**Kick-off: motorized two-axis optical mount**

Our buyer rents optical equipment to laboratories. Its customers need to shift one lens or mirror across a beam under remote control. Units go out to a new user every few weeks and come back handled roughly. We plan 150 mounts a year at a factory cost of €900 or less each, cables included.

**Performance**
- Travel 4 x 4 mm, square to the beam; 1.25 µm per full motor step; 4 mm/s.
- Payload 0.1 kg, with either of two adjacent sides down.
- Position held with the power off.
- Duty: 50,000 full strokes a year on each axis.

**Optic**
- Diameter 25.4 mm, up to 6 mm thick, held by the buyer's M27 x 1 retaining thread.
- At least 20 mm of clear aperture at every position.

**Size**
- At most 175 x 175 mm across the beam and 45 mm along it, without cables.
- At most 800 g with both cables and plugs.

**Rough use**
- Each axis must also move by hand with the power off. Users will force it against its end; assume 0.2 N·m if the control turns. The motor must then drive it out again.
- The buyer's workshop must be able to exchange a damaged drive within 15 minutes, without disturbing the guideways.
- Indoor use, 15 to 30 °C. The works must be screened from dust and stray light at every position.

**Must fit**
- Posts with M4 studs standing 5 mm proud.
- Flat adapter plates with M4 threads on a 50 mm grid, ending within 50 mm of the beam.
- The buyer's controller: two-phase stepper outputs at 0.6 A a phase, chopped from up to 36 V, and 5 V logic at 25 mA. Each axis has one high-density 15-pin D-sub connector and two limit inputs, which must read open when a limit is reached or a wire breaks. Cables at least 1 m long.

# The design

**What the brief asks of the works**

The two hard cases are a returning slide and a forced knob. With one side down, a spring must lift the moving parts and 0.1 kg. With the other down, it must do so against drag from the second axis. By hand, 0.2 N·m arrives at a mechanism that normally needs about a fortieth of that.

**1. Two nested slides, both drives fixed to the housing**

Two separate stages, one behind the other, take about 20 mm each. With a 13 mm optic holder they make 53 mm, over the 45 mm limit. I nest them: a cross slide runs sideways in a 60 x 60 x 25 mm housing, and a carriage runs vertically on it.

The vertical drive could ride on the cross slide. A 10 N push on its knob, about 0.1 m out, would then put 1 N·m into the small guides. Both drives therefore stand on the housing. The price is that the vertical screw's tip slides 4 mm across its pad when the other axis moves.

**2. Ball guides in opposite corners**

Leaf flexures have no play, but a 40 mm leaf bent by 2 mm shortens its reach by 0.6 x 2²/40 = 0.06 mm, or 48 steps of the other axis. I use two preloaded size 3 ball guides per axis, in opposite corners, so the line between them crosses the beam. One block of each pair bears on a shoulder. The other has 0.2 mm of room and lines itself up before it is tightened.

Cross slide and carriage are brass, milled and left uncoated, so the guide seats stay as cut without masking.

**3. Push lines 10.5 mm beside the beam**

On the centre line only 1.2 mm of carriage would stand between the Ø30 cell thread and the contact face, too little for a pad's 2 mm stem. At 10.5 mm there is room for a lug. Against the X springs' 9.8 N, the offset puts 9.8 x 10.5 = 103 N·mm on the X guides.

**4. Screw pitch, motor and springs**

A 200-step motor needs a pitch of 200 x 1.25 µm = 0.25 mm. I choose M4.5 x 0.25, stainless in bronze. At 4 mm/s it turns at 960 rpm.

Springs hold each slide on its screw and take up the thread's play:
- Two X springs at 0.49 N/mm each, compressed 6 to 10 mm: 5.9 to 9.8 N together.
- One Z spring at 0.63 N/mm, compressed 6 to 10 mm: 3.8 to 6.3 N.

| Axis | Worst return | Needed | Available |
|---|---|---|---|
| Z upright | 0.159 kg, estimated | 1.6 N | 3.8 N |
| X upright | 0.241 kg, estimated, 2.4 N; dry pad 0.45 x 6.3 = 2.8 N | 5.2 N | 5.9 N |

The X screw pushes against 9.8 N of spring, 0.8 N of greased pad drag and 0.6 N from the switch vane's spring: 11.2 N. The thread asks 11.2 x 2.17 mm x 0.157 = 3.8 N·mm; with pin, ball and vane I allow 5. The motor holds 18 N·mm, and I count on 10 at speed.

That motor is 20 mm square. A 28 mm one adds about 55 g per axis and takes the estimated 0.70 kg past 0.8 kg. A 25 mm gearhead would stretch 155 mm to 180 mm, and the torque does not call for one.

The lead angle is 1.05° against a friction angle of 7.9°, so the screw holds without current.

**5. Thrust stays out of the motor**

A Ø3 ball in the screw's tip presses a hardened pad. At 10.6 N, the thrust without the vane spring's share, the contact peaks near 2.3 GPa, which would dent bare brass. Thrust returns through the nut sleeve into the clamp on the housing.

The screw advances while the motor stands still. A hardened pin on the screw's flag disc slides in a slot of the motor's driver.

**6. Ends that cannot jam**

If the thread were drawn against a shoulder, 200 N·mm would wedge it with 200/(2.17 x 0.157) = 590 N. Freeing it would take about 150 N·mm, and the motor has 18.

Instead, a dog on each face of the flag disc meets a lug sideways, 21 turns apart. The flank sees 200/(6.2 x 1.43 x 0.17) = 133 MPa. Each way from mid-travel the order is: travel 2 mm, end switch 2.3, dog stop about 2.6, end of slide 2.8.

**7. Limits, cable and cost**

Two slotted optical switches per axis look at a vane that does not turn. Their output transistors conduct only while lit, so a lost supply or a broken wire reads open. Position is counted from these switches. Two encoders might take €120 of the €900.

The switch board sits under a cover behind each drive. The cover starts 53 mm from the beam and clears the adapter plates, which are screwed to two ears of the back plate through Ø4.5 holes, 50 mm apart both ways. Its groove squeezes the Ø4 cable by 1 mm on to two ribs.

**8. Holding the optic, screening the works**

The cell has a Ø25.5 seat, 13 mm deep, with the M27 x 1 thread. PTFE cushions and a 2.5 mm ring hold optics up to 7 mm thick. The Ø23 aperture shifts 2.8 mm at the corners and stays inside the Ø32 rear opening. A Ø43 flange behind the Ø39 front opening screens the slides from the front, but alone it would leave a crescent of 0.8 mm at the corners of travel. At the rear up to 3.8 mm would open above or below the cell.

The cell therefore carries two screens of 1 mm sheet: Ø48 outside the front cover and Ø41 in a 2 mm recess of the back plate. At the corners they still lap over the openings, by 24 - 2.8 - 19.5 = 1.7 mm in front and 20.5 - 2.8 - 16 = 1.7 mm at the rear. Each runs 0.5 mm clear of the housing. Over the heads of two cover screws the front one has only 0.3 mm, and 0.1 mm if they are the highest allowed.

**Making**

At 150 mounts a year nothing repays tooling. A €4,000 mould would add €13 to each of 300 wiring covers.
- Housing, brackets, clamp caps, actuator bodies, wiring covers: milled 6061, anodized; the brackets are turned first. Rail seats and dowel holes of the frame are cut in one set-up.
- Front cover, scale plates and the cell's two screens: cut from 5052 sheet.
- Cell, retaining ring, knobs: turned 6061.
- Nut sleeves: turned phosphor bronze, guide and thread in one chucking.
- Lead screws and flag discs: turned 303; journal and flag seat ground.
- Contact pads: turned 420, hardened and ground.
- Drivers and stop plates: free-cutting steel, turned and milled, blackened.
- Vanes: brass sheet. Cushions: turned PTFE. Return and lift springs: coiled. Switch boards: FR4, etched and soldered.
- Bought: motors, guides, vane springs, balls, pins, screws, switches, connectors, cables with plugs.

**Assembly and service**

1. Bond the dowels into the frame, screw in the X guides from behind.
2. Bond the pads. Join cross slide, Z guides and carriage. Feed in the Z spring and load it with its screw plug.
3. Screw the slides to the X blocks. Add the X springs and plugs from outside.
4. Fit the cell, bond the rear screen to its tail, fit the back plate. Fit the front frame and cover, then bond the front screen to the cell's nose.
5. Build each actuator aside: sleeve, vane and its spring, screw with flag, stop plate, scale, motor with driver and knob, board, cable, cover.
6. Screw on the brackets, seat each actuator at the bottom of its bore, tighten the cap.
7. Fit cushions and retaining ring; run to all four corners.

To exchange a drive, undo two clamp screws and pull it out. The guides stay closed.

**Check against the brief**

| Target | Verdict |
|---|---|
| 4 x 4 mm, 1.25 µm | met by travel and pitch; each reversal loses about 0.4 µm in the drive pin's slot |
| 4 mm/s | to be tested at 960 rpm |
| 0.1 kg, either side down | to be tested; X has only 0.7 N in hand on a dry pad, less its preloaded guides' drag; if that takes it all, the X springs must be stiffer |
| Held without power | met, 1.05° against 7.9° |
| 50,000 strokes a year | to be tested, the Z pad first |
| Aperture 20 mm | met, 23 mm |
| Optic to 6 mm, M27 x 1 | met, 7 mm under one cushion |
| 175 x 175 x 45 mm | met, 155.2 x 155.2 x 39.5 mm |
| 800 g | to be weighed, about 0.70 kg estimated |
| 0.2 N·m by hand | to be tested; at the inner stop only about 0.9 mm of drive pin engages, and 200/4.3 = 47 N there means about 1.4 GPa, which would dent the driver's slot: it needs hardened steel |
| Exchange in 15 minutes | to be timed |
| 15 to 30 °C | to be tested, with up to 2 x 0.6 x 3.9 = 4.7 W from each motor and PTFE cushions that change size near 19 °C |
| Screening everywhere | missed at the scales: their 16 x 2.2 mm slots stand open to the flag discs, and a clear window for each has to be worked out. Missed too at the threaded holes: an M4 post hole without its post and three of the back plate's M3 holes run through into the works, and each needs a set screw as a plug. Missed also under the wiring covers, 0.4 mm off the motors: each needs a foam strip. Met round the cell, where both screens lap over their openings by 1.7 mm at the corners of travel and 0.5 mm at the ends of both slides |
| M4 studs | met; in the lower edge, studs over 6.7 mm would foul a guide block |
| Adapter plates | holes met; missed with the cable, which turns back over the cover's lip and reaches in to 50 mm, with nothing to spare. The lip's 2 mm radius is too tight for screened Ø4 cable, and the model still runs it inward, through the plate's place: the outlet must be redrawn with a wider bend |
| Controller, fail-open limits | to be tested; two switches at 10 mA leave 5 of the 25 mA for the limit lines' gates, which the modelled board still lacks |
| Cable 1 m | met, 1.2 m |
| €900 | not costed, a priced parts list is due; served by one actuator design used twice, no moulds and no encoders |

Lost steps go unnoticed until the next homing. The guide blocks' screws have only 1 mm of thread and must be held to 0.1 N·m. Guide and switch dimensions need checking against the suppliers' sheets. The model still has them unchecked, and it still lacks hardened drivers, the scales' windows, the covers' foam strips and the plugs for the threaded holes.

design.py (build123d, millimetres) builds the pieces and their assembly, and ends with product, the parts list, where each made piece names the folder of its shop programs. Its other words: bodies: what moves as one, the first standing still; joins: how the copies of a body hold; joints: a tree, each at 0 in the pose drawn; couples: gears, screws, belts and cables; followers: pushed along until they touch; springs: their two ends; cables: drawn only; order: each copy with the way it comes from, and how far; show: about six seconds of the product at work; stands: false if it is held, hung or bolted down; mounted: what a wall, door or bench holds; carries: the load of its use; yearly: how many are made in a year; spec: the ratings, loads, sizes and flows of such a product; drives: what moves each axis; tools: tool points with their payload. Part 1 of 2:

FILE: design.py
"""Motorized two-axis translation mount for a 25.4 mm optic: 4 x 4 mm of travel, 1.25 um a step.

Housing pieces lie in XY about the beam, with Z toward the nose.
Actuator pieces stand along Z, with the scale toward -Y and the wiring toward +Y.
"""
from math import radians, tan

from build123d import *


# ---- Axes
TRAVEL = 2  # each way
TRIP, STROKE = 2.3, 2.8  # to the end switch and to the end of the slide
POSE_X, POSE_Z = 1.5, 0.5
PUSH_OFFSET = 10.5  # of each push line from the beam
LEAD, SPEED = 0.25, 4  # mm a turn, mm a second
STOP_TURNS = 21  # of a screw from stop to stop
STOP = STOP_TURNS * LEAD / 2

# ---- Fasteners and edges
M16, M2, M25, M3, M4 = 1.6, 2, 2.5, 3, 4
PITCH = {M16: 0.35, M2: 0.4, M25: 0.45, M3: 0.5, M4: 0.7}
CLEAR = {M16: 1.8, M2: 2.2, M25: 2.9}
COUNTERSINK, HEAD_RIM = {M2: 3.8, M25: 4.7}, 0.2  # ISO 7046 heads
COUNTERBORE = {M16: 3.3, M2: 4.1, M25: 5}  # ISO 4762 heads
PIN_D, PIN_BORE, PIN_SLIP = 2, 2.03, 2.1  # pin 2 m6 and its holes: bonded, free
EDGE, POCKET_R = 0.3, 1.6

# ---- Housing; each _H is measured from the plane of the push lines toward the nose
HALF, CORNER_R, BRACKET_CORNER_R = 30, 10, 5
BACK_T, FRAME_T, SPACER_T, COVER_T = 6, 10, 7.5, 1.5
FRAME_H = FRAME_T / 2
BACK_H = -FRAME_H - BACK_T
COVER_H = FRAME_H + SPACER_T
FRONT_H = COVER_H + COVER_T
EAR_OUT, EAR_END, EAR_SLOPE, EAR_ROOT_R, EAR_HOLE_D = 10, -10, 30, 5, 4.5
EAR_HOLES = [(-15, 35), (35, -15)]
BACK_OPENING_D, COVER_OPENING_D = 32, 39
BACK_TAPS = [(-25, -12.5), (-25, 12.5), (-12.5, -25), (12.5, -25)]  # M3
RIM = 27
COVER_SCREWS = [(-16, RIM), (16, RIM), (RIM, 16), (RIM, -16), (-5, -RIM), (-RIM, -5)]
BACK_SCREWS = [(-5, RIM), (RIM, -5), (0, -RIM), (-RIM, 0)]
HOUSING_SCREW_L = 14
BACK_SINK_D, BACK_SINK = 5, 0.6  # the highest ISO 7046 head stays 0.2 under the mounting face
DOWELS, DOWEL_L, DOWEL_DEPTH = [(-10.5, RIM), (18, -RIM)], 16, 3.6
POST_OFFSET = 6  # M4 post holes, 36 from the free corner
POST_RELIEF_D, POST_RELIEF_DEPTH = 5, 2.5  # in the slide; both post holes take a stud up to 6 long
ROOM, ROOM_R = 24.5, 2.6  # half width of the room for the slides

# ---- Guides and slides
# Each axis rolls on two preloaded size 3 ball guides (MGN3C pattern) in opposite corners, so the line between them crosses the beam.
RAIL_WIDTH, RAIL_T, RAIL_L, RAIL_PITCH, RAIL_END, RACE_D = 3, 2.6, 20, 10, 2.5, 0.6
BLOCK_WIDTH, BLOCK_L, BLOCK_BODY_L, BLOCK_PITCH, BLOCK_CAP_WIDTH = 8, 11.3, 7, 3.5, 7.6
GUIDE_T, BLOCK_LIFT, BLOCK_THREAD_L = 4, 1, 1.3
RAIL_HOLES = [RAIL_L / 2 - RAIL_END - k * RAIL_PITCH for k in range(2)]
RAIL_AT, BLOCK_AT = 13, 14.5  # along the travel, from the beam
X_GUIDE_AT, X_RAIL_H, Z_GUIDE_AT, Z_RAIL_H = 19.5, -1.7, 17.5, 3.5
RAIL_SHOULDER = 0.6
BLOCK_FLOATS = (0, 0.2)  # the first block of a pair bears on a shoulder; the second lines itself up before it is tightened
GUIDE_SCREW_L, Z_RAIL_SCREW_L, X_RAIL_BITE, Z_RAIL_BITE = 2.5, 8, 1.3, 1.8
BLOCK_BITE = 1  # the screws end inside the block's thread, clear of the rail, and take 0.1 N m
X_RAIL_SCREW_H, Z_RAIL_SCREW_H = X_RAIL_H + X_RAIL_BITE - GUIDE_SCREW_L, Z_RAIL_H + Z_RAIL_BITE - Z_RAIL_SCREW_L
X_BLOCK_SCREW_H, Z_BLOCK_SCREW_H = [h + GUIDE_T - BLOCK_BITE + GUIDE_SCREW_L for h in (X_RAIL_H, Z_RAIL_H)]
LEDGE_X, LEDGE_Y, LEDGE_H = 8.2, 17, X_RAIL_H + RAIL_SHOULDER
SLIDE_X, SLIDE_Y, SLIDE_R, SLIDE_OVAL_D = ROOM - STROKE, 24, 2.2, 30.6
SLIDE_BACK_H, SLIDE_BED_H, SLIDE_FRONT_H = -4.5, Z_RAIL_H + RAIL_SHOULDER, 10.5
BRIDGE_X, GUSSET, TIP_SLOT_WIDTH, TIP_SLOT_DEPTH = 9, 6.5, 4.2, 10
CARRIAGE_X, CARRIAGE_Y, CARRIAGE_WAIST, CARRIAGE_STEP_Y, CARRIAGE_EAR = 21.4, 16.2, 15, -9.3, (12.5, 19.5)
CARRIAGE_BACK_H, CARRIAGE_FRONT_H = 4.5, 11
SLIDE_GAP = CARRIAGE_Y + STROKE
RUNNING_GAP, RUN_OUT = 0.3, 28  # beside a rail; where open pockets end, beyond the piece
LUG_W, LUG_H, LUG_LOW_Y = 6, -3.5, 8.3
PAD_D, PAD_T, PAD_STEM_D, PAD_STEM_L, PAD_EDGE = 6, 0.8, 2.95, 2, 0.2
PAD_HOLE_D, PAD_HOLE_DEPTH, PAD_WELL_D = 3, 2.3, 6.4

# ---- Springs: each goes in at its free length through a tapped hole, and its screw plug loads it
SPRING_D, SPRING_WAY_D, SPRING_WELL_D, SPRING_PLUG_L, SPRING_PLUG_SUNK, SPRING_TAP_L = 1.9, 2.05, 2.1, 3, 0.5, 5
SPRING_WIRE, SPRING_COILS, SPRING_FREE = 0.28, 30, 21.5  # the X pair presses with 5.9 to 9.8 N
SPRING_AT, SPRING_H, SPRING_FLOOR = 13, 1.2, 13
SPRING_SEAT = HALF - SPRING_PLUG_SUNK - SPRING_PLUG_L
SPRING_L = SPRING_SEAT - SPRING_FLOOR + POSE_X
LIFT_WIRE, LIFT_COILS, LIFT_FREE = 0.3, 32, 26  # the one Z spring presses with 3.8 to 6.3 N
LIFT_AT, LIFT_H, LIFT_FLOOR = 19.6, 8.4, 2.5
LIFT_SEAT = SLIDE_Y - SPRING_PLUG_SUNK - SPRING_PLUG_L
LIFT_L = LIFT_SEAT - LIFT_FLOOR + POSE_Z

# ---- Optic cell: takes a 25.4 mm optic up to 4 thick between both cushions, up to 7 under one; thread M27x1
NOSE_D, NOSE_H, NOSE_EDGE, APERTURE_D = 31, 24, 0.5, 23
SEAT_D, SEAT_DEPTH = 25.5, 13
SEAT_MOUTH_D, SEAT_LEAD_ANGLE = 26.3, 30  # leads the optic in from the thread
SEAT_LEAD_L = (SEAT_MOUTH_D - SEAT_D) / 2 / tan(radians(SEAT_LEAD_ANGLE))
RING_THREAD, RING_PITCH, RING_THREAD_L, RING_RELIEF_D, RING_RELIEF_W = 27, 1, 7, 27.2, 1.5
FLANGE_D, FLANGE_T = 43, 1  # screens the cover's opening
SCREEN_T, SCREEN_GAP, SCREEN_PLAY = 1, 0.5, 0.1  # two rings on the cell cover both openings, even at the ends of the slides
FRONT_SCREEN_D, NOSE_STEP_D, REAR_SCREEN_D, TAIL_STEP_D = 48, 30.2, 41, 27
TAIL_THREAD, TAIL_PITCH, TAIL_RELIEF_D, TAIL_RELIEF_W = 30, 0.75, 28.8, 1.5  # thread
TAIL_L = CARRIAGE_FRONT_H + FRAME_H + SCREEN_GAP  # to the rear screen's seat, just behind the frame
TAIL_SLOT_W, TAIL_SLOT_DEPTH = 3, 0.8
CELL_L = NOSE_H - CARRIAGE_FRONT_H
SEAT_H = NOSE_H - SEAT_DEPTH
CUSHION_D, CUSHION_T, CUSHION_EDGE = 25.3, 3, 0.4
RING_T, RING_SLOT_W, RING_SLOT_DEPTH = 2.5, 1.5, 1

# ---- Bracket and cap; each _W is measured along the push line from the beam
BRACKET_D, BRACKET_L, HEAD_T, NECK_T, NECK_L = 26, 21, 15, 9, 9
JAW_L, CAP_L, SLIT = 8, 7.9, 2
CLAMP_SCREW_AT, CLAMP_SEAT_Y, CAP_NOTCH_W = 8.5, -3.5, 5
CLAMP_BORE = 10
CLAMP_DEPTH = 11
SPIGOT_D, SPIGOT_L, SPIGOT_SEAT_D, SPIGOT_SEAT_DEPTH, TIP_WAY_D = 7.96, 1.2, 8, 1.4, 5.5
FOOT_SCREW_AT, FOOT_SEAT = 9.5, 9
BRACKET_W = HALF + BRACKET_L
CLAMP_W = BRACKET_W - JAW_L / 2

# ---- Actuator body and scale
SQUARE, SQUARE_R = 20, 1.3
FACE = SQUARE / 2
MOTOR_RELIEF = 0.4  # board and wiring cover clear a motor of 20.3 square
DECK = FACE + MOTOR_RELIEF  # the body's back face
BODY_W, BODY_L, NOTCH_L, NOTCH_AT, NOTCH_R = 52.5, 30, 21.6, 5.6, 2.6  # the motor's screws stop short of their holes' floors
MOTOR_W = BODY_W + BODY_L
NOSE_WALL = 9
SCALE_WIDTH, SCALE_T, SCALE_FROM, SCALE_R, SCALE_PLAY = 9.6, 1.5, 1, 2.6, 0.15
SCALE_SCREW_Z, SCALE_SCREW_L = 4, 6
SCALE_LIFT = 0.05  # off its recess, so that it clamps the stop plate
SLOT_X, SLOT_Z, SLOT_L, SLOT_WIDTH = 1.4, 17.8, 16, 2.2
TICKS, TICK_ZERO_Z, TICK_END_X, TICK_SHORT, TICK_LONG, TICK_WIDTH, TICK_DEPTH = 14, 24.5, -0.1, 1.7, 2.5, 0.3, 0.3
SIGHT_Z, SIGHT_DEPTH, WINDOW_Z, WINDOW_WIDTH = (8.5, 26), 3.5, (9.5, 24.5), 7.6  # the openings under scale and board

# ---- Nut, lead screw and coupling
LEAD_D, NUT_THREAD_L, NUT_CORE_D = 4.5, 11.5, 4.2  # M4.5x0.25
GUIDE_D, GUIDE_L, KEY_DEPTH = 4, 3, 1.3
SLEEVE_W = BRACKET_W - CLAMP_DEPTH
BARREL_D, SLEEVE_NECK_D, SLEEVE_FLANGE_D, SLEEVE_FLANGE_T = 9.97, 9, 11.6, 1
SLEEVE_L = BODY_W + NOSE_WALL + SLEEVE_FLANGE_T - SLEEVE_W
BALL_D, BALL_SUNK = 3, 1
BALL_W = CARRIAGE_Y + PAD_T + BALL_D / 2
SCREW_W = BALL_W + BALL_D / 2 - BALL_SUNK
TIP_D, TIP_L, JOURNAL_D, THREAD_Z = 3.4, 8, 3.96, 33.5
FLAG_SEAT_Z, FLAG_SEAT_D, SCREW_L = 45.5, 3.53, 50
FLAG_D, FLAG_T, FLAG_RIM_Z, FLAG_BORE = 14, 2.6, 3.5, 3.5
FLAG_HUB_D, FLAG_HUB_L, FLAG_SHOULDER_D, FLAG_BOSS_D, FLAG_EDGE = 5.5, 3, 6.3, 6.5, 0.2
SHAFT_WAY_D, SHAFT_WAY_DEPTH = 4.6, 1.7
FLAG_W = SCREW_W + FLAG_SEAT_Z
DRIVER_W, DRIVER_D, DRIVER_L, DRIVER_SLOT, DRIVER_SLOT_FLOOR = 74, 10.5, 6.5, 2.06, 3
DRIVE_PIN_AT, DRIVE_PIN_D, DRIVE_PIN_L = 4.3, 2.02, 10  # an oversize dowel, pressed into a 2 H7 hole

# ---- Dog stops: a dog on each face of the flag meets a lug sideways, so the thread is never drawn tight.
DOG_WIDTH, DOG_T, DOG_BITE = 2, 0.3, 0.17
DOG_Z, FLAG_L = FLAG_RIM_Z - DOG_T, FLAG_RIM_Z + FLAG_T + DOG_T
STOP_WIDTH, STOP_T, STOP_PLAY, STOP_FROM, STOP_TAIL, STOP_LUG = 6, 1, 0.03, 1.7, 3, 2
STOP_SET = 0.2  # each way in its slot; half a lead suits any start of the thread
STOP_FACES = (FLAG_W + DOG_Z - STOP + DOG_BITE - BODY_W, FLAG_W + FLAG_L + STOP - DOG_BITE - BODY_W)

# ---- Switch vane: it rides on the flag's hub without turning, and a spring keeps it on the flag without play
VANE_WIDTH, VANE_T, VANE_BORE, VANE_ROOT, VANE_TIP, BLADE_WIDTH, VANE_GAP = 7.4, 1, 5.6, 6.4, 9.2, 1, 5.2
VANE_W = FLAG_W + FLAG_HUB_L - VANE_T
VANE_SPRING_D, VANE_SPRING_WIRE, VANE_SEAT_D, VANE_SEAT_DEPTH = 6.8, 0.3, 7, 2  # presses with 0.25 to 0.65 N
VANE_SEAT_W = SLEEVE_W + SLEEVE_L - VANE_SEAT_DEPTH
VANE_SPRING_LS = [VANE_W + pose - VANE_SEAT_W for pose in (POSE_X, POSE_Z)]

# ---- Motor: NEMA 8 face, M2 holes 2 deep on a 16 mm square, 15 mm pilot, 4 mm shaft with flats
FRONT_CAP_L, STACK_L, REAR_CAP_L = 6, 17.5, 9
MOTOR_L = FRONT_CAP_L + STACK_L + REAR_CAP_L
MOTOR_HOLE_AT, PILOT_D, PILOT_L = 8, 15, 1.5
MOTOR_HOLES = [(x * MOTOR_HOLE_AT, y * MOTOR_HOLE_AT) for x, y in ((1, -1), (-1, -1), (-1, 1), (1, 1))]
MOTOR_SCREWS = MOTOR_HOLES[:3]  # the body's fourth corner takes the wiring cover's screws
SHAFT_D, SHAFT_FLAT, SHAFT_FRONT, SHAFT_REAR, FLAT_L = 4, 1.5, 10, 10, 8
SHAFT_BORE, SET_SCREW_L = 4.02, 4
TIE_RECESS_D, TIE_RECESS_DEPTH, TIE_L = 5.2, 2, 28
STACK_CORNER, STACK_PACKS, SEAM_WIDTH, SEAM_DEPTH = 1, 12, 0.7, 0.06
ROTOR_D, ROTOR_GAP, YOKE_D, POLES, POLE_W = 9.6, 0.15, 17, 8, 1.4
COIL_AT, COIL_SIZE, COIL_OVERHANG = 6.8, (2.4, 4), 1.6
BEARING_D, BEARING_T, BEARING_SPLIT_D, CAP_HOLLOW = 9, 4, 5.6, 2  # 684
LEAD_WIRE_D, LEAD_NOTCH_W = 0.8, 5
LABEL_SIZE, LABEL_Z = (11, 0.1, 19), 14
KNOB_D, KNOB_L, KNOB_EDGE, KNOB_SCREW_Z, KNOB_GAP = 14, 9.5, 0.8, 4.5, 0.7
FLUTES, FLUTE_D, FLUTE_DEPTH = 40, 1.5, 0.2
KNOB_W = MOTOR_W + MOTOR_L + KNOB_GAP
TURN_X, TURN_Z = 225, 90  # where the knobs' set screws point
STOP_SETTINGS = [LEAD * (180 - turn) / 360 for turn in (TURN_X, TURN_Z)]  # of each stop plate, to its thread

# ---- Wiring cover, sensor board and cable
LID_W, LID_WIDTH, LID_OVERHANG, LID_BEVEL = 53, 18, 4.5, 2.5
LID_T = LID_OVERHANG - BACK_H - DECK
LID_L = MOTOR_W + MOTOR_L - LID_W
LID_SCREWS, LID_SEAT = [(-3, 56.5), (6, 56.5), (6, 60.5)], 3
LID_WALL, LID_PLAY, LID_TAP_DEPTH = 1, 0.3, 4.4
BOARD_X, BOARD_W, BOARD_WIDTH, BOARD_L, BOARD_T, BOARD_R = 1.5, 62, 12, 36, 0.8, 1
BOARD_NOTCH_X, BOARD_NOTCH = 3, 2  # round the cover's screws
BOARD_SCREWS = [(5.5, 67), (5.5, 77.4)]
BOARD_SET = 0.3  # each way in its slots, to centre the trip points between the stops
SENSOR_SIZE, SENSOR_SLOT, SENSOR_SLOT_DEPTH = (4.5, 2.6, 2.9), 2, 2.1  # GP1S092HCPIF, with a slit of 0.3
SENSOR_LAG = 0.1  # the blade's edge is so far past the slit's middle when the switch opens
SENSORS_W = [VANE_W + VANE_T / 2 + side * (TRIP + VANE_T / 2 - SENSOR_LAG) for side in (-1, 1)]
SOCKET_L, SOCKET_T, PLUG_L, PLUG_T, PLUG_IN, PLUG_GRIP = 4.25, 2.9, 5, 1.9, 3, 0.06  # JST SH, 1 mm pitch
CABLE_PINS, MOTOR_PINS, CABLE_SOCKET_W = 8, 4, 85
MOTOR_SOCKET_W = BOARD_W + BOARD_L - 1
CABLE_D, CORES_T, JACKET_END_W = 4, 0.8, 61.3  # the bared cores lie side by side
CABLE_SQUEEZE, CABLE_RIBS_W, CABLE_RIB_T = 1, (56, 59.8), 1  # two ribs on the body bite the jacket
CABLE_LIP_R, CABLE_LIP_Z = 2, 3  # the cable leaves the cover over this radius
DSUB_WIDTH, DSUB_T, DSUB_HOOD_L, DSUB_BOOT_L, DSUB_SCREW_AT = 31, 15, 32, 10, 12.5  # D-sub shell size E
DSUB_PLACES, DSUB_TURN = [(55, 50), (28, 69)], -35
CABLE_BENDS = [([35, 24, 23], [0, 0.65, -0.75]), ([20, 27, 38], [0, 0.55, -0.85])]  # beside the beam

BASE = (Align.CENTER, Align.CENTER, Align.MIN)
TOP = (Align.CENTER, Align.CENTER, Align.MAX)


# ---- Outlines: anticlockwise corners (x, y, radius)
def rectangle(x0, y0, x1, y1, r):
    return [(x0, y0, r), (x1, y0, r), (x1, y1, r), (x0, y1, r)]


def symmetric(right_half):
    return right_half + [(-x, y, r) for x, y, r in reversed(right_half)]


def opposite(points):
    """The same points or corners, turned half round the beam."""
    return [(-x, -y, *rest) for x, y, *rest in points]


def twofold(half):
    return half + opposite(half)


def both_guides(pocket):
    """The pocket of a pair's first block, and that of its second in the opposite corner."""
    return [pocket(BLOCK_FLOATS[0]), opposite(pocket(BLOCK_FLOATS[1]))]


EAR_ROOT = EAR_END + EAR_OUT * tan(radians(EAR_SLOPE))
HOUSING_OUTLINE = rectangle(-HALF, -HALF, HALF, HALF, CORNER_R)
FRAME_OUTLINE = [*HOUSING_OUTLINE[:2], (HALF, HALF, BRACKET_CORNER_R), HOUSING_OUTLINE[3]]
BACK_OUTLINE = [(-HALF, -HALF, CORNER_R), (HALF + EAR_OUT, -HALF, CORNER_R), (HALF + EAR_OUT, EAR_END, 1),
                (HALF, EAR_ROOT, EAR_ROOT_R), (HALF, HALF, BRACKET_CORNER_R), (EAR_ROOT, HALF, EAR_ROOT_R),
                (EAR_END, HALF + EAR_OUT, 1), (-HALF, HALF + EAR_OUT, CORNER_R)]
ROOM_OUTLINE = rectangle(-ROOM, -ROOM, ROOM, ROOM, ROOM_R)
SCREEN_ROOM = REAR_SCREEN_D / 2 + STROKE + SCREEN_GAP
SCREEN_RECESS = rectangle(-SCREEN_ROOM, -SCREEN_ROOM, SCREEN_ROOM, SCREEN_ROOM, REAR_SCREEN_D / 2)
LEDGE_OUTLINE = twofold([(-ROOM, -ROOM, ROOM_R), (LEDGE_X, -ROOM, POCKET_R), (LEDGE_X, -LEDGE_Y, 2), (ROOM, -LEDGE_Y, POCKET_R)])
X_RAIL_SEAT = rectangle(RAIL_AT - RAIL_L / 2, -X_GUIDE_AT - RAIL_WIDTH / 2, ROOM, 2 * POCKET_R - LEDGE_Y, POCKET_R)
Z_RAIL_SEAT = rectangle(CARRIAGE_WAIST, 0, Z_GUIDE_AT + RAIL_WIDTH / 2, RUN_OUT, POCKET_R)
Z_RAIL_WAY = rectangle(Z_GUIDE_AT - RAIL_WIDTH / 2 - RUNNING_GAP, RAIL_AT - RAIL_L / 2 - STROKE - 1,
                       Z_GUIDE_AT + RAIL_WIDTH / 2 + RUNNING_GAP, RAIL_AT, POCKET_R)
X_BLOCK_SEATS = both_guides(lambda play: rectangle(RAIL_AT - RAIL_L / 2 - STROKE - 1, -RUN_OUT,
                                                   RUN_OUT, BLOCK_WIDTH / 2 + play - X_GUIDE_AT, ROOM_R))
Z_BLOCK_SEATS = both_guides(lambda play: rectangle(Z_GUIDE_AT - BLOCK_WIDTH / 2 - play, BLOCK_AT - BLOCK_L / 2 - POCKET_R,
                                                   ROOM, ROOM, POCKET_R))
X_RAIL_SCREWS = twofold([(RAIL_AT + hole, -X_GUIDE_AT) for hole in RAIL_HOLES])
Z_RAIL_SCREWS = twofold([(Z_GUIDE_AT, RAIL_AT - hole) for hole in RAIL_HOLES])
X_BLOCKS, Z_BLOCKS = twofold([(BLOCK_AT, -X_GUIDE_AT)]), twofold([(Z_GUIDE_AT, BLOCK_AT)])
SLIDE_OUTLINE = rectangle(-SLIDE_X, -SLIDE_Y, SLIDE_X, SLIDE_Y, SLIDE_R)
BED_OUTLINE = twofold([(BRIDGE_X, -SLIDE_GAP, 3.1), (BRIDGE_X + GUSSET, GUSSET - SLIDE_GAP, 1), (RUN_OUT, GUSSET - SLIDE_GAP, 3.1),
                       (RUN_OUT, RUN_OUT, 3.1), (BRIDGE_X, RUN_OUT, 3.1), (BRIDGE_X, SLIDE_GAP, 1)])
LUG_WAY = rectangle(PUSH_OFFSET - LUG_W / 2 - 0.5, LUG_LOW_Y - STROKE, PUSH_OFFSET + LUG_W / 2 + 0.5, SLIDE_GAP + 2 * PAD_T, POCKET_R)
CARRIAGE_OUTLINE = twofold([(CARRIAGE_WAIST - CARRIAGE_Y - CARRIAGE_STEP_Y, -CARRIAGE_Y, 6), (CARRIAGE_WAIST, CARRIAGE_STEP_Y, 3.1),
                            (CARRIAGE_X, CARRIAGE_STEP_Y, 0.5), (CARRIAGE_X, CARRIAGE_EAR[1], 0.5), (*CARRIAGE_EAR, 0.5),
                            (CARRIAGE_EAR[0], CARRIAGE_Y, ROOM_R)])
LUG_OUTLINE = [(PUSH_OFFSET - LUG_W / 2, LUG_LOW_Y + LUG_W, 0.5), (PUSH_OFFSET + LUG_W / 2, LUG_LOW_Y, 0.5),
               (PUSH_OFFSET + LUG_W / 2, CARRIAGE_Y, 0), (PUSH_OFFSET - LUG_W / 2, CARRIAGE_Y, 0)]
MOTOR_OUTLINE = rectangle(-FACE, -FACE, FACE, FACE, SQUARE_R)
BODY_OUTLINE = rectangle(-FACE, -FACE, FACE, DECK, SQUARE_R)
SENSOR_WINDOW = symmetric([(WINDOW_WIDTH / 2, z, POCKET_R) for z in WINDOW_Z])
SIGHT_WINDOW = symmetric([(STOP_WIDTH / 2 + STOP_PLAY, z, POCKET_R) for z in SIGHT_Z])
STOP_SEAT = symmetric([(STOP_WIDTH / 2 + STOP_PLAY, z, POCKET_R) for z in (STOP_FROM - STOP_SET, BODY_L / 2)])
STOP_OUTLINE = [(-STOP_WIDTH / 2, STOP_FROM, POCKET_R), (STOP_WIDTH / 2, STOP_FROM, POCKET_R), (STOP_WIDTH / 2, NOSE_WALL, 0),
                (0, NOSE_WALL, POCKET_R), (0, STOP_FACES[1], POCKET_R), (STOP_WIDTH / 2, STOP_FACES[1], 0),
                (STOP_WIDTH / 2, STOP_FACES[1] + STOP_TAIL, 0.5), (-STOP_WIDTH / 2, STOP_FACES[1] + STOP_TAIL, 0.5)]
STOP_LUGS = [rectangle(-STOP_WIDTH / 2, STOP_FACES[0] - STOP_LUG, -DOG_WIDTH / 2, STOP_FACES[0], 0),
             rectangle(DOG_WIDTH / 2, STOP_FACES[1], STOP_WIDTH / 2, STOP_FACES[1] + STOP_LUG, 0)]
VANE_OUTLINE = symmetric([(VANE_WIDTH / 2, -VANE_WIDTH / 2, 3.5), (VANE_WIDTH / 2, VANE_TIP, EDGE), (VANE_GAP / 2, VANE_TIP, EDGE),
                          (VANE_GAP / 2, VANE_ROOT, 0.8), (BLADE_WIDTH / 2, VANE_ROOT, 0.8), (BLADE_WIDTH / 2, VANE_TIP, EDGE)])
DRIVER_SLOT_OUTLINE = symmetric([(DRIVER_SLOT / 2 + EDGE + PIN_D, -PIN_D, 0.8), (DRIVER_SLOT / 2, EDGE, 0),
                                 (DRIVER_SLOT / 2, DRIVER_L + PIN_D, 0.8)])
CABLE_TROUGHS = [rectangle(BOARD_X - CABLE_D / 2, low + CABLE_RIB_T / 2 - BODY_W, BOARD_X + CABLE_D / 2, high - CABLE_RIB_T / 2 - BODY_W, 1.1)
                 for low, high in zip((BODY_W - CABLE_D, *CABLE_RIBS_W), (*CABLE_RIBS_W, BOARD_W + CABLE_D))]
SCALE_RECESS = symmetric([(SCALE_WIDTH / 2, SCALE_FROM, SCALE_R), (SCALE_WIDTH / 2, BODY_L + 2 * SCALE_R, SCALE_R)])
SCALE_OUTLINE = symmetric([(SCALE_WIDTH / 2 - SCALE_PLAY, SCALE_FROM + SCALE_PLAY, SCALE_R),
                           (SCALE_WIDTH / 2 - SCALE_PLAY, BODY_L - SCALE_PLAY, 0)])
LID_STEP = BODY_W + NOTCH_L - LID_W
LID_OUTLINE = [(-NOTCH_AT, 0, 0), (LID_WIDTH / 2, 0, 0), (LID_WIDTH / 2, LID_L, 0), (-LID_WIDTH / 2, LID_L, 0),
               (-LID_WIDTH / 2, LID_STEP, 0), (-NOTCH_AT, LID_STEP, POCKET_R)]  # round inside corner
POCKET_SIDES = [BOARD_X + side * (BOARD_WIDTH / 2 + LID_PLAY) for side in (-1, 1)]
POCKET_Z = BOARD_W - BOARD_SET - LID_PLAY - LID_W
LID_POCKET = [(x, z, POCKET_R) for x, z in (
    (POCKET_SIDES[0], POCKET_Z), (BOARD_NOTCH_X, POCKET_Z), (BOARD_NOTCH_X + BOARD_NOTCH, POCKET_Z + BOARD_NOTCH),
    (POCKET_SIDES[1], POCKET_Z + BOARD_NOTCH), (POCKET_SIDES[1], LID_L - LID_WALL), (POCKET_SIDES[0], LID_L - LID_WALL))]
BOARD_OUTLINE = [(x, y, BOARD_R) for x, y in (
    (BOARD_X - BOARD_NOTCH_X, 0), (BOARD_WIDTH / 2, 0), (BOARD_WIDTH / 2, BOARD_L), (-BOARD_WIDTH / 2, BOARD_L),
    (-BOARD_WIDTH / 2, BOARD_NOTCH), (BOARD_X - BOARD_NOTCH_X - BOARD_NOTCH, BOARD_NOTCH))]
TICK_MARKS = [(TICK_ZERO_Z - k, TICK_SHORT if k % 5 else TICK_LONG) for k in range(TICKS)]
BOARD_HOLES = [(BOARD_X - x, w - BOARD_W) for x, w in BOARD_SCREWS]
BOARD_SLOT = (CLEAR[M2] + 2 * BOARD_SET, CLEAR[M2])


def outline(corners, plane=Plane.XY):
    """The sketch of an outline."""
    with BuildSketch() as sketch:
        Polygon(*[corner[:2] for corner in corners], align=None)
        for x, y, r in corners:
            if r:
                fillet(sketch.vertices().sort_by_distance((x, y, 0))[0], r)
    return plane * sketch.sketch


def turned(*steps):
    """The half section through (diameter, z) points, to revolve about Z."""
    return outline([(d / 2, z, 0) for d, z in steps], Plane.XZ)


def facing(way, *points):
    """Places for holes in a face that looks that way."""
    return Locations(*[Plane(point, z_dir=way).location for point in points])


def lead_in(d):
    """The chamfer at the mouth of a bore, as a solid to subtract there."""
    return Solid.make_cone(d / 2, d / 2 + EDGE, EDGE, Plane.XY.offset(-EDGE))


def pair(at):
    return -at, at


def rims(part, d):
    """The circular edges of one diameter."""
    return part.edges().filter_by(GeomType.CIRCLE).filter_by(lambda edge: abs(2 * edge.radius - d) < 0.001)


# ---- Housing
def make_back_plate():
    with BuildPart() as plate:
        extrude(outline(BACK_OUTLINE), BACK_T)
        Hole(BACK_OPENING_D / 2)
        chamfer(plate.edges().filter_by(Plane.XY), EDGE)
        extrude(outline(SCREEN_RECESS, Plane.XY.offset(BACK_T)), -SCREEN_T - 2 * SCREEN_GAP, mode=Mode.SUBTRACT)
        with Locations(*EAR_HOLES):
            Hole(EAR_HOLE_D / 2)
        chamfer(rims(plate, EAR_HOLE_D), EDGE)
        with Locations(*BACK_TAPS):
            Hole(M3 / 2)
        with facing((0, 0, -1), *[(x, y, BACK_SINK - (BACK_SINK_D - COUNTERSINK[M25]) / 2) for x, y in BACK_SCREWS]):
            CounterSinkHole(CLEAR[M25] / 2, BACK_SINK_D / 2, counter_sink_angle=90)
        with Locations(*[(x, y, BACK_T) for x, y in DOWELS]):
            Hole(PIN_SLIP / 2, DOWEL_DEPTH)
            add(lead_in(PIN_SLIP), mode=Mode.SUBTRACT)
    return plate.part


def make_frame():
    wall = HALF - ROOM + 1
    with BuildPart() as frame:
        extrude(outline(FRAME_OUTLINE), FRAME_H, both=True)
        extrude(outline(ROOM_OUTLINE, Plane.XY.offset(LEDGE_H)), FRAME_T, mode=Mode.SUBTRACT)
        extrude(outline(LEDGE_OUTLINE), FRAME_H, both=True, mode=Mode.SUBTRACT)
        chamfer(frame.edges().group_by(Axis.Z)[0] + frame.edges().group_by(Axis.Z)[-1], EDGE)
        for seat in (X_RAIL_SEAT, opposite(X_RAIL_SEAT)):
            extrude(outline(seat, Plane.XY.offset(X_RAIL_H)), RAIL_SHOULDER, mode=Mode.SUBTRACT)
        with facing((0, 0, -1), *[(x, y, -FRAME_H) for x, y in X_RAIL_SCREWS]):
            CounterBoreHole(CLEAR[M16] / 2, COUNTERBORE[M16] / 2, FRAME_H + X_RAIL_SCREW_H)
        with Locations(*COVER_SCREWS, *BACK_SCREWS):
            Hole(M25 / 2)
        with Locations(*DOWELS):
            Hole(PIN_BORE / 2)
        with Locations(Plane((-HALF, POST_OFFSET, 0), z_dir=(-1, 0, 0)), Plane((POST_OFFSET, -HALF, 0), z_dir=(0, -1, 0))):
            CounterSinkHole(M4 / 2, M4 / 2 + 0.5, wall, counter_sink_angle=90)
        with facing((-1, 0, 0), *[(-HALF, y, SPRING_H) for y in pair(SPRING_AT)]):
            Hole(M25 / 2, wall)
        with Locations(Plane((HALF, PUSH_OFFSET, 0), (0, 1, 0), (1, 0, 0)), Plane((PUSH_OFFSET, HALF, 0), (1, 0, 0), (0, 1, 0))):
            CounterBoreHole(TIP_WAY_D / 2, SPIGOT_SEAT_D / 2, SPIGOT_SEAT_DEPTH, wall)
            add(lead_in(SPIGOT_SEAT_D), mode=Mode.SUBTRACT)
            with GridLocations(2 * FOOT_SCREW_AT, 0, 2, 1):
                Hole(M25 / 2, wall)
    return frame.part


def make_front_frame():
    with BuildPart() as frame:
        extrude(outline(HOUSING_OUTLINE), SPACER_T)
        extrude(outline(ROOM_OUTLINE), SPACER_T, mode=Mode.SUBTRACT)
        chamfer(frame.edges().filter_by(Plane.XY), EDGE)
        with Locations(*COVER_SCREWS):
            Hole(CLEAR[M25] / 2)
        with Locations(*DOWELS):
            Hole(PIN_SLIP / 2)
    return frame.part


def make_front_cover():
    with BuildPart() as cover:
        extrude(outline(HOUSING_OUTLINE), COVER_T)
        Hole(COVER_OPENING_D / 2)
        chamfer(cover.edges().group_by(Axis.Z)[-1], EDGE)
        with Locations(*[(x, y, COVER_T) for x, y in COVER_SCREWS]):
            CounterSinkHole(CLEAR[M25] / 2, COUNTERSINK[M25] / 2, counter_sink_angle=90)
    return cover.part


# ---- Slides and optic cell
def make_cross_slide():
    """A closed ring that sits on the X blocks and carries the Z rails; its two bridges end the carriage's stroke"""
    height = SLIDE_FRONT_H - SLIDE_BACK_H
    with BuildPart() as slide:
        extrude(outline(SLIDE_OUTLINE, Plane.XY.offset(SLIDE_BACK_H)), height)
        extrude(outline(BED_OUTLINE, Plane.XY.offset(SLIDE_BED_H)), height, mode=Mode.SUBTRACT)
        with BuildSketch():
            SlotCenterToCenter(2 * STROKE, SLIDE_OVAL_D, rotation=90)
        extrude(amount=height, both=True, mode=Mode.SUBTRACT)
        extrude(outline(LUG_WAY, Plane.XY.offset(CARRIAGE_BACK_H)), -height, mode=Mode.SUBTRACT)
        for seat in X_BLOCK_SEATS:
            extrude(outline(seat, Plane.XY.offset(X_RAIL_H + GUIDE_T)), -height, mode=Mode.SUBTRACT)
        for seat in (Z_RAIL_SEAT, opposite(Z_RAIL_SEAT)):
            extrude(outline(seat, Plane.XY.offset(Z_RAIL_H)), RAIL_SHOULDER, mode=Mode.SUBTRACT)
        with BuildSketch(Plane.XY.offset(X_BLOCK_SCREW_H)):
            with Locations(*X_BLOCKS):
                SlotCenterToCenter(BLOCK_PITCH, COUNTERBORE[M16])
        extrude(amount=height, mode=Mode.SUBTRACT)
        with Locations(*X_BLOCKS), GridLocations(BLOCK_PITCH, 0, 2, 1):
            Hole(CLEAR[M16] / 2)
        with facing((0, 0, -1), *[(x, y, SLIDE_BACK_H) for x, y in Z_RAIL_SCREWS]):
            CounterBoreHole(CLEAR[M16] / 2, COUNTERBORE[M16] / 2, Z_RAIL_SCREW_H - SLIDE_BACK_H)
        with BuildSketch(Plane.XZ.offset(-SLIDE_Y)):
            with Locations((PUSH_OFFSET, 0)):
                SlotCenterToCenter(2 * STROKE, TIP_SLOT_WIDTH)
        extrude(amount=TIP_SLOT_DEPTH, mode=Mode.SUBTRACT)
        with BuildSketch(Plane.YZ.offset(CARRIAGE_Y)):
            SlotCenterPoint((PUSH_OFFSET, PAD_WELL_D / 2), (PUSH_OFFSET, 0), PAD_WELL_D)
        extrude(amount=SLIDE_X, mode=Mode.SUBTRACT)
        with facing((1, 0, 0), (CARRIAGE_Y, PUSH_OFFSET, 0)):
            Hole(PAD_HOLE_D / 2, PAD_D)
            add(lead_in(PAD_HOLE_D), mode=Mode.SUBTRACT)
        with facing((-1, 0, 0), *[(-SLIDE_X, y, SPRING_H) for y in pair(SPRING_AT)]):
            Hole(SPRING_WELL_D / 2, SLIDE_X - SPRING_FLOOR)
            add(lead_in(SPRING_WELL_D), mode=Mode.SUBTRACT)
        with facing((-1, 0, 0), (-SLIDE_X, POST_OFFSET, 0)):
            Hole(POST_RELIEF_D / 2, POST_RELIEF_DEPTH)
        with facing((0, -1, 0), (LIFT_AT, -SLIDE_Y, LIFT_H)):
            CounterBoreHole(SPRING_WAY_D / 2, M25 / 2, SPRING_TAP_L, SLIDE_Y)
    return slide.part


def make_carriage():
    """Sits on the Z blocks; its lug reaches back to the push plane"""
    height = CARRIAGE_FRONT_H - CARRIAGE_BACK_H
    with BuildPart() as carriage:
        extrude(outline(CARRIAGE_OUTLINE, Plane.XY.offset(CARRIAGE_BACK_H)), height)
        for seat in Z_BLOCK_SEATS:
            extrude(outline(seat, Plane.XY.offset(Z_RAIL_H + GUIDE_T)), -height, mode=Mode.SUBTRACT)
        for channel in (Z_RAIL_WAY, opposite(Z_RAIL_WAY)):
            extrude(outline(channel, Plane.XY.offset(Z_RAIL_H + RAIL_T + RUNNING_GAP)), -height, mode=Mode.SUBTRACT)
        extrude(outline(LUG_OUTLINE, Plane.XY.offset(LUG_H)), CARRIAGE_BACK_H - LUG_H)
        Hole(TAIL_THREAD / 2)
        with BuildSketch(Plane.XY.offset(Z_BLOCK_SCREW_H)):
            with Locations(*Z_BLOCKS):
                SlotCenterToCenter(BLOCK_PITCH, COUNTERBORE[M16], rotation=90)
        extrude(amount=height, mode=Mode.SUBTRACT)
        with Locations(*Z_BLOCKS), GridLocations(0, BLOCK_PITCH, 1, 2):
            Hole(CLEAR[M16] / 2)
        with facing((0, -1, 0), (LIFT_AT, CARRIAGE_STEP_Y, LIFT_H)):
            Hole(SPRING_WELL_D / 2, -CARRIAGE_STEP_Y - LIFT_FLOOR)
            add(lead_in(SPRING_WELL_D), mode=Mode.SUBTRACT)
        with facing((0, 1, 0), (PUSH_OFFSET, CARRIAGE_Y, 0)):
            Hole(PAD_HOLE_D / 2, PAD_HOLE_DEPTH)
            add(lead_in(PAD_HOLE_D), mode=Mode.SUBTRACT)
    return carriage.part


def make_contact_pad():
    """Hardened anvil for the screw's ball"""
    with BuildPart() as pad:
        Cylinder(PAD_D / 2, PAD_T, align=BASE)
        Cylinder(PAD_STEM_D / 2, PAD_STEM_L, align=TOP)
        chamfer(pad.edges().sort_by(Axis.Z)[0], PAD_EDGE)
    return pad.part


def coil(d, wire, length):
    with BuildPart() as spring:
        Cylinder(d / 2, length, align=BASE)
        Hole(d / 2 - wire)
    return spring.part


def make_return_spring():
    return coil(SPRING_D, SPRING_WIRE, SPRING_L)


def make_lift_spring():
    return coil(SPRING_D, LIFT_WIRE, LIFT_L)


def make_optic_cell():
    seat, relief = CELL_L - SEAT_DEPTH, CELL_L - RING_THREAD_L
    step, tail = FRONT_H + SCREEN_GAP - CARRIAGE_FRONT_H, -TAIL_L - SCREEN_T
    with BuildPart() as cell:
        revolve(turned((APERTURE_D, tail), (TAIL_STEP_D, tail), (TAIL_STEP_D, -TAIL_L),
                       (TAIL_THREAD, -TAIL_L), (TAIL_THREAD, -TAIL_RELIEF_W),
                       (TAIL_RELIEF_D, -TAIL_RELIEF_W), (TAIL_RELIEF_D, 0), (FLANGE_D, 0), (FLANGE_D, FLANGE_T),
                       (NOSE_D, FLANGE_T), (NOSE_D, step), (NOSE_STEP_D, step), (NOSE_STEP_D, CELL_L),
                       (RING_THREAD, CELL_L), (RING_THREAD, relief),
                       (RING_RELIEF_D, relief), (RING_RELIEF_D, relief - RING_RELIEF_W),
                       (SEAT_MOUTH_D, relief - RING_RELIEF_W), (SEAT_D, relief - RING_RELIEF_W - SEAT_LEAD_L),
                       (SEAT_D, seat), (APERTURE_D, seat)), Axis.Z)
        chamfer(cell.edges().group_by(Axis.Z)[-1], NOSE_EDGE)
        chamfer(rims(cell, TAIL_THREAD).sort_by(Axis.Z)[0], NOSE_EDGE)
        with Locations((0, 0, tail)):
            Box(FLANGE_D, TAIL_SLOT_W, TAIL_SLOT_DEPTH, align=BASE, mode=Mode.SUBTRACT)
    return cell.part


def make_cushion_ring():
    with BuildPart() as ring:
        Cylinder(CUSHION_D / 2, CUSHION_T, align=BASE)
        Hole(APERTURE_D / 2)
        chamfer(rims(ring, APERTURE_D).sort_by(Axis.Z)[-1], CUSHION_EDGE)
    return ring.part


def make_retaining_ring():
    with BuildPart() as ring:
        Cylinder(RING_THREAD / 2, RING_T, align=BASE)
        Hole(APERTURE_D / 2)
        chamfer(rims(ring, APERTURE_D).sort_by(Axis.Z)[-1], EDGE)
        with Locations((0, 0, RING_T)):
            Box(NOSE_D, RING_SLOT_W, RING_SLOT_DEPTH, align=TOP, mode=Mode.SUBTRACT)
    return ring.part


def screen(d, seat_d):
    with BuildPart() as ring:
        Cylinder(d / 2, SCREEN_T, align=BASE)
        Hole((seat_d + SCREEN_PLAY) / 2)
    return ring.part


def make_front_screen():
    return screen(FRONT_SCREEN_D, NOSE_STEP_D)


def make_rear_screen():
    return screen(REAR_SCREEN_D, TAIL_STEP_D)


# ---- Actuator
def make_bracket():
    with BuildPart() as bracket:
        Cylinder(BRACKET_D / 2, BRACKET_L, align=BASE)
        Box(2 * BRACKET_D, HEAD_T, BRACKET_L, align=BASE, mode=Mode.INTERSECT)
        with GridLocations(0, 2 * NECK_T, 1, 2):
            Box(BRACKET_D, NECK_T, NECK_L, align=BASE, mode=Mode.SUBTRACT)
        with Locations((0, (SLIT - HEAD_T) / 2, BRACKET_L)):
            Box(2 * BRACKET_D, HEAD_T, JAW_L, align=TOP, mode=Mode.SUBTRACT)
        Cylinder(SPIGOT_D / 2, SPIGOT_L, align=TOP)
        chamfer(bracket.edges().sort_by(Axis.Z)[0], EDGE)
        with Locations((0, 0, BRACKET_L)):
            CounterBoreHole(TIP_WAY_D / 2, CLAMP_BORE / 2, CLAMP_DEPTH)
            add(lead_in(CLAMP_BORE), mode=Mode.SUBTRACT)
            with GridLocations(2 * FOOT_SCREW_AT, 0, 2, 1):
                CounterBoreHole(CLEAR[M25] / 2, COUNTERBORE[M25] / 2, BRACKET_L - FOOT_SEAT)
        with facing((0, 1, 0), *[(x, 0, CLAMP_W - HALF) for x in pair(CLAMP_SCREW_AT)]):
            Hole(M25 / 2)
    return bracket.part


def make_clamp_cap():
    screw_z = CAP_L - JAW_L / 2
    with BuildPart() as cap:
        with BuildSketch():
            Circle(BRACKET_D / 2)
            with Locations((0, -(HEAD_T + SLIT) / 4)):
                Rectangle(BRACKET_D, (HEAD_T - SLIT) / 2, mode=Mode.INTERSECT)
            Circle(CLAMP_BORE / 2, mode=Mode.SUBTRACT)
        extrude(amount=CAP_L)
        with BuildSketch(Plane.XZ.offset(-CLAMP_SEAT_Y)):
            for x in pair(CLAMP_SCREW_AT):
                with Locations((1.5 * x, screw_z)):
                    SlotCenterToCenter(CLAMP_SCREW_AT, CAP_NOTCH_W)
        extrude(amount=HEAD_T, mode=Mode.SUBTRACT)
        with facing((0, -1, 0), *[(x, 0, screw_z) for x in pair(CLAMP_SCREW_AT)]):
            Hole(CLEAR[M25] / 2)
    return cap.part


def make_actuator_body():
    with BuildPart() as body:
        extrude(outline(BODY_OUTLINE), BODY_L)
        with Locations((0, 0, BODY_L)):
            CounterBoreHole(CLAMP_BORE / 2, PILOT_D / 2, BODY_L - NOSE_WALL)
        chamfer([rims(body, d).sort_by(Axis.Z)[-1] for d in (PILOT_D, CLAMP_BORE)], EDGE)
        with BuildSketch():
            with Locations(*[(x / MOTOR_HOLE_AT * FACE, y / MOTOR_HOLE_AT * FACE) for x, y in MOTOR_SCREWS]):
                RectangleRounded(2 * (FACE - NOTCH_AT), 2 * (FACE - NOTCH_AT), NOTCH_R)
        extrude(amount=NOTCH_L, mode=Mode.SUBTRACT)
        with Locations(*MOTOR_SCREWS):
            Hole(CLEAR[M2] / 2)
        extrude(outline(SCALE_RECESS, Plane.XZ.offset(FACE)), -SCALE_T - SCALE_LIFT, mode=Mode.SUBTRACT)
        extrude(outline(STOP_SEAT, Plane.XZ.offset(FACE)), -SCALE_T - STOP_T, mode=Mode.SUBTRACT)
        extrude(outline(SIGHT_WINDOW, Plane.XZ.offset(FACE)), -SIGHT_DEPTH, mode=Mode.SUBTRACT)
        extrude(outline(SENSOR_WINDOW, Plane.XZ), -DECK, mode=Mode.SUBTRACT)
        for trough in CABLE_TROUGHS:
            extrude(outline(trough, Plane.XZ.offset(-DECK)), CABLE_SQUEEZE, mode=Mode.SUBTRACT)
        with facing((0, -1, 0), (0, -FACE, SCALE_SCREW_Z)):
            Hole(M2 / 2, FACE)
        with facing((0, 1, 0), *[(x, DECK, w - BODY_W) for x, w in LID_SCREWS]):
            Hole(M2 / 2, LID_TAP_DEPTH)
        with facing((0, 1, 0), *[(x, DECK, w - BODY_W) for x, w in BOARD_SCREWS]):
            Hole(M2 / 2, FACE)
    return body.part


def make_scale_plate():
    with BuildPart() as plate:
        extrude(outline(SCALE_OUTLINE), SCALE_T)
        with BuildSketch():
            with Locations((SLOT_X, SLOT_Z)):
                SlotOverall(SLOT_L, SLOT_WIDTH, rotation=90)
        extrude(amount=SCALE_T, mode=Mode.SUBTRACT)
        with Locations((0, SCALE_SCREW_Z, SCALE_T)):
            CounterSinkHole(CLEAR[M2] / 2, COUNTERSINK[M2] / 2, counter_sink_angle=90)
        with BuildSketch(Plane.XY.offset(SCALE_T)):
            for y, length in TICK_MARKS:
                with Locations((TICK_END_X - length / 2, y)):
                    Rectangle(length, TICK_WIDTH)
        extrude(amount=-TICK_DEPTH, mode=Mode.SUBTRACT)
    return plate.part


def make_nut_sleeve():
    """The lead screw's guide and nut. The clamp grips between the two; the scale screw keys it to the body."""
    seat, flange, mouth = BODY_W - SLEEVE_W, SLEEVE_L - SLEEVE_FLANGE_T, SLEEVE_L - VANE_SEAT_DEPTH
    with BuildPart() as sleeve:
        revolve(turned((GUIDE_D, 0), (BARREL_D, 0), (BARREL_D, CLAMP_DEPTH), (SLEEVE_NECK_D, CLAMP_DEPTH),
                       (SLEEVE_NECK_D, seat), (BARREL_D, seat), (BARREL_D, flange),
                       (SLEEVE_FLANGE_D, flange), (SLEEVE_FLANGE_D, SLEEVE_L), (VANE_SEAT_D, SLEEVE_L), (VANE_SEAT_D, mouth),
                       (LEAD_D, mouth), (LEAD_D, mouth - NUT_THREAD_L), (NUT_CORE_D, mouth - NUT_THREAD_L),
                       (NUT_CORE_D, GUIDE_L), (GUIDE_D, GUIDE_L)), Axis.Z)
        chamfer(rims(sleeve, BARREL_D).sort_by(Axis.Z)[0], EDGE)
        with facing((0, -1, 0), (0, -CLAMP_BORE / 2, seat + SCALE_SCREW_Z)):
            Hole(CLEAR[M2] / 2, KEY_DEPTH)
    return sleeve.part


def make_lead_screw():
    with BuildPart() as screw:
        revolve(turned((0, 0), (TIP_D, 0), (TIP_D, TIP_L), (JOURNAL_D, TIP_L + (JOURNAL_D - TIP_D) / 2),
                       (JOURNAL_D, THREAD_Z - (LEAD_D - JOURNAL_D) / 2), (LEAD_D, THREAD_Z), (LEAD_D, FLAG_SEAT_Z),
                       (FLAG_SEAT_D, FLAG_SEAT_Z), (FLAG_SEAT_D, SCREW_L), (0, SCREW_L)), Axis.Z)
        chamfer(screw.edges().sort_by(Axis.Z)[-1], EDGE)
        with Locations((0, 0, BALL_W - SCREW_W)):
            Sphere(BALL_D / 2, mode=Mode.SUBTRACT)
    return screw.part


def dog_sketch():
    """The flag's boss with the dog, which runs out past the rim."""
    with BuildSketch() as sketch:
        Circle(FLAG_BOSS_D / 2)
        Rectangle(DOG_WIDTH, FLAG_D / 2 + 1, align=(Align.CENTER, Align.MAX))
        fillet(sketch.vertices().filter_by_position(Axis.Y, -FLAG_BOSS_D / 2, -1), POCKET_R)
    return sketch.sketch


def make_flag_disc():
    """Carries the drive pin and both dogs, and moves the switch vane; its bright rim is the scale's pointer."""
    with BuildPart() as flag:
        revolve(turned((0, 0), (FLAG_HUB_D, 0), (FLAG_HUB_D, FLAG_HUB_L), (FLAG_SHOULDER_D, FLAG_HUB_L), (FLAG_SHOULDER_D, DOG_Z),
                       (FLAG_D, DOG_Z), (FLAG_D, FLAG_L), (0, FLAG_L)), Axis.Z)
        with BuildSketch(*[Plane.XY.offset(z) for z in (DOG_Z, FLAG_L - DOG_T)]):
            Circle(FLAG_D)
            add(dog_sketch(), mode=Mode.SUBTRACT)
        extrude(amount=DOG_T, mode=Mode.SUBTRACT)
        with Locations((0, 0, FLAG_L)):
            CounterBoreHole(FLAG_BORE / 2, SHAFT_WAY_D / 2, SHAFT_WAY_DEPTH)
        chamfer(flag.edges().group_by(Axis.Z)[0], FLAG_EDGE)
        with Locations((0, DRIVE_PIN_AT)):
            Hole(PIN_D / 2)
    return flag.part


def make_stop_plate():
    """Lies under the scale plate, whose screw clamps it; its lugs reach into the dogs' circle"""
    with BuildPart() as plate:
        extrude(outline(STOP_OUTLINE), -STOP_T)
        for lug in STOP_LUGS:
            extrude(outline(lug), -STOP_T - STOP_LUG)
        with BuildSketch():
            with Locations((0, SCALE_SCREW_Z)):
                SlotCenterToCenter(2 * STOP_SET, CLEAR[M2], rotation=90)
        extrude(amount=-STOP_T, mode=Mode.SUBTRACT)
    return plate.part

def make_switch_vane():
    """Its blade runs through the slots of both end switches; its outer fingers run in the body's window"""
    with BuildPart() as vane:
        extrude(outline(VANE_OUTLINE), VANE_T)
        Hole(VANE_BORE / 2)
    return vane.part


def make_coupling_driver():
    """The drive pin slides in its slot."""
    with BuildPart() as driver:
        Cylinder(DRIVER_D / 2, DRIVER_L, align=BASE)
        Hole(SHAFT_BORE / 2)
        chamfer(driver.edges().group_by(Axis.Z)[-1], EDGE)
        extrude(outline(DRIVER_SLOT_OUTLINE, Plane.XZ.offset(-DRIVER_SLOT_FLOOR)), -DRIVER_D, mode=Mode.SUBTRACT)
        with facing((1, 0, 0), (DRIVER_D / 2, 0, DRIVER_L / 2)):
            Hole(M25 / 2, DRIVER_D / 2)
    return driver.part


def make_knob():
    with BuildPart() as knob:
        Cylinder(KNOB_D / 2, KNOB_L, align=BASE)
        chamfer(rims(knob, KNOB_D), KNOB_EDGE)
        Hole(SHAFT_BORE / 2)
        chamfer(rims(knob, SHAFT_BORE), EDGE)
        with PolarLocations((KNOB_D + FLUTE_D) / 2 - FLUTE_DEPTH, FLUTES):
            Hole(FLUTE_D / 2)
        with facing((1, 0, 0), (KNOB_D / 2, 0, KNOB_SCREW_Z)):
            Hole(M25 / 2, KNOB_D / 2)
    return knob.part


def make_wiring_cover():
    single, *twins = [(x, w - LID_W) for x, w in LID_SCREWS]
    with BuildPart() as cover:
        extrude(outline(LID_OUTLINE, Plane.XZ), -LID_T)
        chamfer(cover.edges().group_by(Axis.Z)[0].sort_by(Axis.Y)[-1], LID_BEVEL)
        extrude(outline(LID_POCKET, Plane.XZ), LID_WALL - LID_T, mode=Mode.SUBTRACT)
        with BuildSketch(Plane.XY.offset(CABLE_LIP_Z)) as groove:  # presses the cable on the body's ribs
            with Locations((BOARD_X, 0)):
                SlotOverall(2 * (CABLE_D - CABLE_SQUEEZE), CABLE_D, rotation=90)
        extrude(amount=BOARD_W - LID_W, both=True, mode=Mode.SUBTRACT)
        revolve(groove.sketch, Axis((0, CABLE_D - CABLE_SQUEEZE + CABLE_LIP_R, CABLE_LIP_Z), (1, 0, 0)), 90, mode=Mode.SUBTRACT)
        with BuildSketch(Plane.XZ.offset(-LID_SEAT)):
            with Locations(single):
                Circle(COUNTERBORE[M2] / 2)
            with Locations((Vector(twins[0]) + Vector(twins[1])) / 2):
                SlotCenterToCenter(twins[1][1] - twins[0][1], COUNTERBORE[M2], rotation=90)
        extrude(amount=-LID_T, mode=Mode.SUBTRACT)
        with facing((0, 1, 0), *[(x, 0, z) for x, z in (single, *twins)]):
            Hole(CLEAR[M2] / 2)
    return cover.part


def make_sensor_board():
    with BuildPart() as board:
        extrude(outline(BOARD_OUTLINE), BOARD_T)
        with BuildSketch():
            with Locations(*BOARD_HOLES):
                SlotOverall(*BOARD_SLOT, rotation=90)
        extrude(amount=BOARD_T, mode=Mode.SUBTRACT)
    return board.part


# ---- Stepper motor, bought; all its parts but the bearings and tie screws have their origin in the mounting face
def make_motor_front_cap():
    with BuildPart() as cap:
        extrude(outline(MOTOR_OUTLINE), FRONT_CAP_L)
        Cylinder(PILOT_D / 2 - 0.02, PILOT_L, align=TOP)
        with Locations((0, 0, FRONT_CAP_L)):
            CounterBoreHole(SHAFT_D / 2 + 1, BEARING_D / 2, CAP_HOLLOW + BEARING_T)
            Hole(YOKE_D / 2, CAP_HOLLOW)
        with Locations(*MOTOR_HOLES):
            Hole(M2 / 2)
    return cap.part


def make_motor_stator():
    with BuildPart() as stator:
        with BuildSketch(Plane.XY.offset(FRONT_CAP_L)) as lamination:
            Rectangle(SQUARE, SQUARE)
            chamfer(lamination.vertices(), STACK_CORNER)
            Circle(YOKE_D / 2, mode=Mode.SUBTRACT)
            with PolarLocations(COIL_AT, POLES):
                Rectangle(YOKE_D / 4, POLE_W)
            Circle(ROTOR_D / 2 + ROTOR_GAP, mode=Mode.SUBTRACT)
            with Locations(*MOTOR_HOLES):
                Circle(CLEAR[M2] / 2, mode=Mode.SUBTRACT)
        extrude(amount=STACK_L)
        with BuildSketch(*[Plane.XZ.rotated((0, 0, turn)) for turn in range(0, 360, 90)]):
            with Locations(*[(FACE, FRONT_CAP_L + STACK_L * k / STACK_PACKS) for k in range(1, STACK_PACKS)]):
                Polygon((-SEAM_DEPTH, 0), (0, -SEAM_WIDTH / 2), (0, SEAM_WIDTH / 2), align=None)
        extrude(amount=FACE, both=True, mode=Mode.SUBTRACT)
    return stator.part


def make_motor_winding():
    with BuildPart() as winding:
        with Locations((0, 0, FRONT_CAP_L + STACK_L + COIL_OVERHANG)):
            Cylinder(COIL_AT + 1, 1, align=TOP)
            Hole(COIL_AT)
        with Locations((0, 0, FRONT_CAP_L + STACK_L / 2)):
            with PolarLocations(COIL_AT, POLES):
                Box(*COIL_SIZE, STACK_L + 2 * COIL_OVERHANG)
                Box(YOKE_D / 4, POLE_W, STACK_L, mode=Mode.SUBTRACT)
    return winding.part


def make_motor_rear_cap():
    with BuildPart() as cap:
        extrude(outline(MOTOR_OUTLINE, Plane.XY.offset(MOTOR_L - REAR_CAP_L)), REAR_CAP_L)
        chamfer(cap.edges().group_by(Axis.Z)[-1], EDGE)
        with facing((0, 0, -1), (0, 0, MOTOR_L - REAR_CAP_L)):
            CounterBoreHole(SHAFT_D / 2 + 1, BEARING_D / 2, CAP_HOLLOW + BEARING_T)
            Hole(YOKE_D / 2, CAP_HOLLOW)
        with Locations(*[(x, y, MOTOR_L) for x, y in MOTOR_HOLES]):
            CounterBoreHole(CLEAR[M2] / 2, TIE_RECESS_D / 2, TIE_RECESS_DEPTH)
        with Locations((0, FACE, MOTOR_L - REAR_CAP_L)):
            Box(LEAD_NOTCH_W, FACE, CAP_HOLLOW, align=BASE, mode=Mode.SUBTRACT)
    return cap.part


def make_motor_rotor():
    with BuildPart() as rotor:
        with Locations((0, 0, -SHAFT_FRONT)):
            Cylinder(SHAFT_D / 2, SHAFT_FRONT + MOTOR_L + SHAFT_REAR, align=BASE)
        chamfer(rims(rotor, SHAFT_D), EDGE)
        with Locations((0, 0, FRONT_CAP_L + STACK_L / 2)):
            Cylinder(ROTOR_D / 2, STACK_L)
            Cylinder(SHAFT_D / 2 + 0.5, STACK_L + 2 * CAP_HOLLOW)
        with Locations(*[(SHAFT_FLAT + SHAFT_D / 2, 0, z) for z in (-SHAFT_FRONT, MOTOR_L + KNOB_GAP)]):
            Box(SHAFT_D, SHAFT_D, FLAT_L, align=BASE, mode=Mode.SUBTRACT)
    return rotor.part


def make_bearing_ring(outside, bore):
    with BuildPart() as ring:
        Cylinder(outside / 2, BEARING_T, align=BASE)
        Hole(bore / 2)
    return ring.part
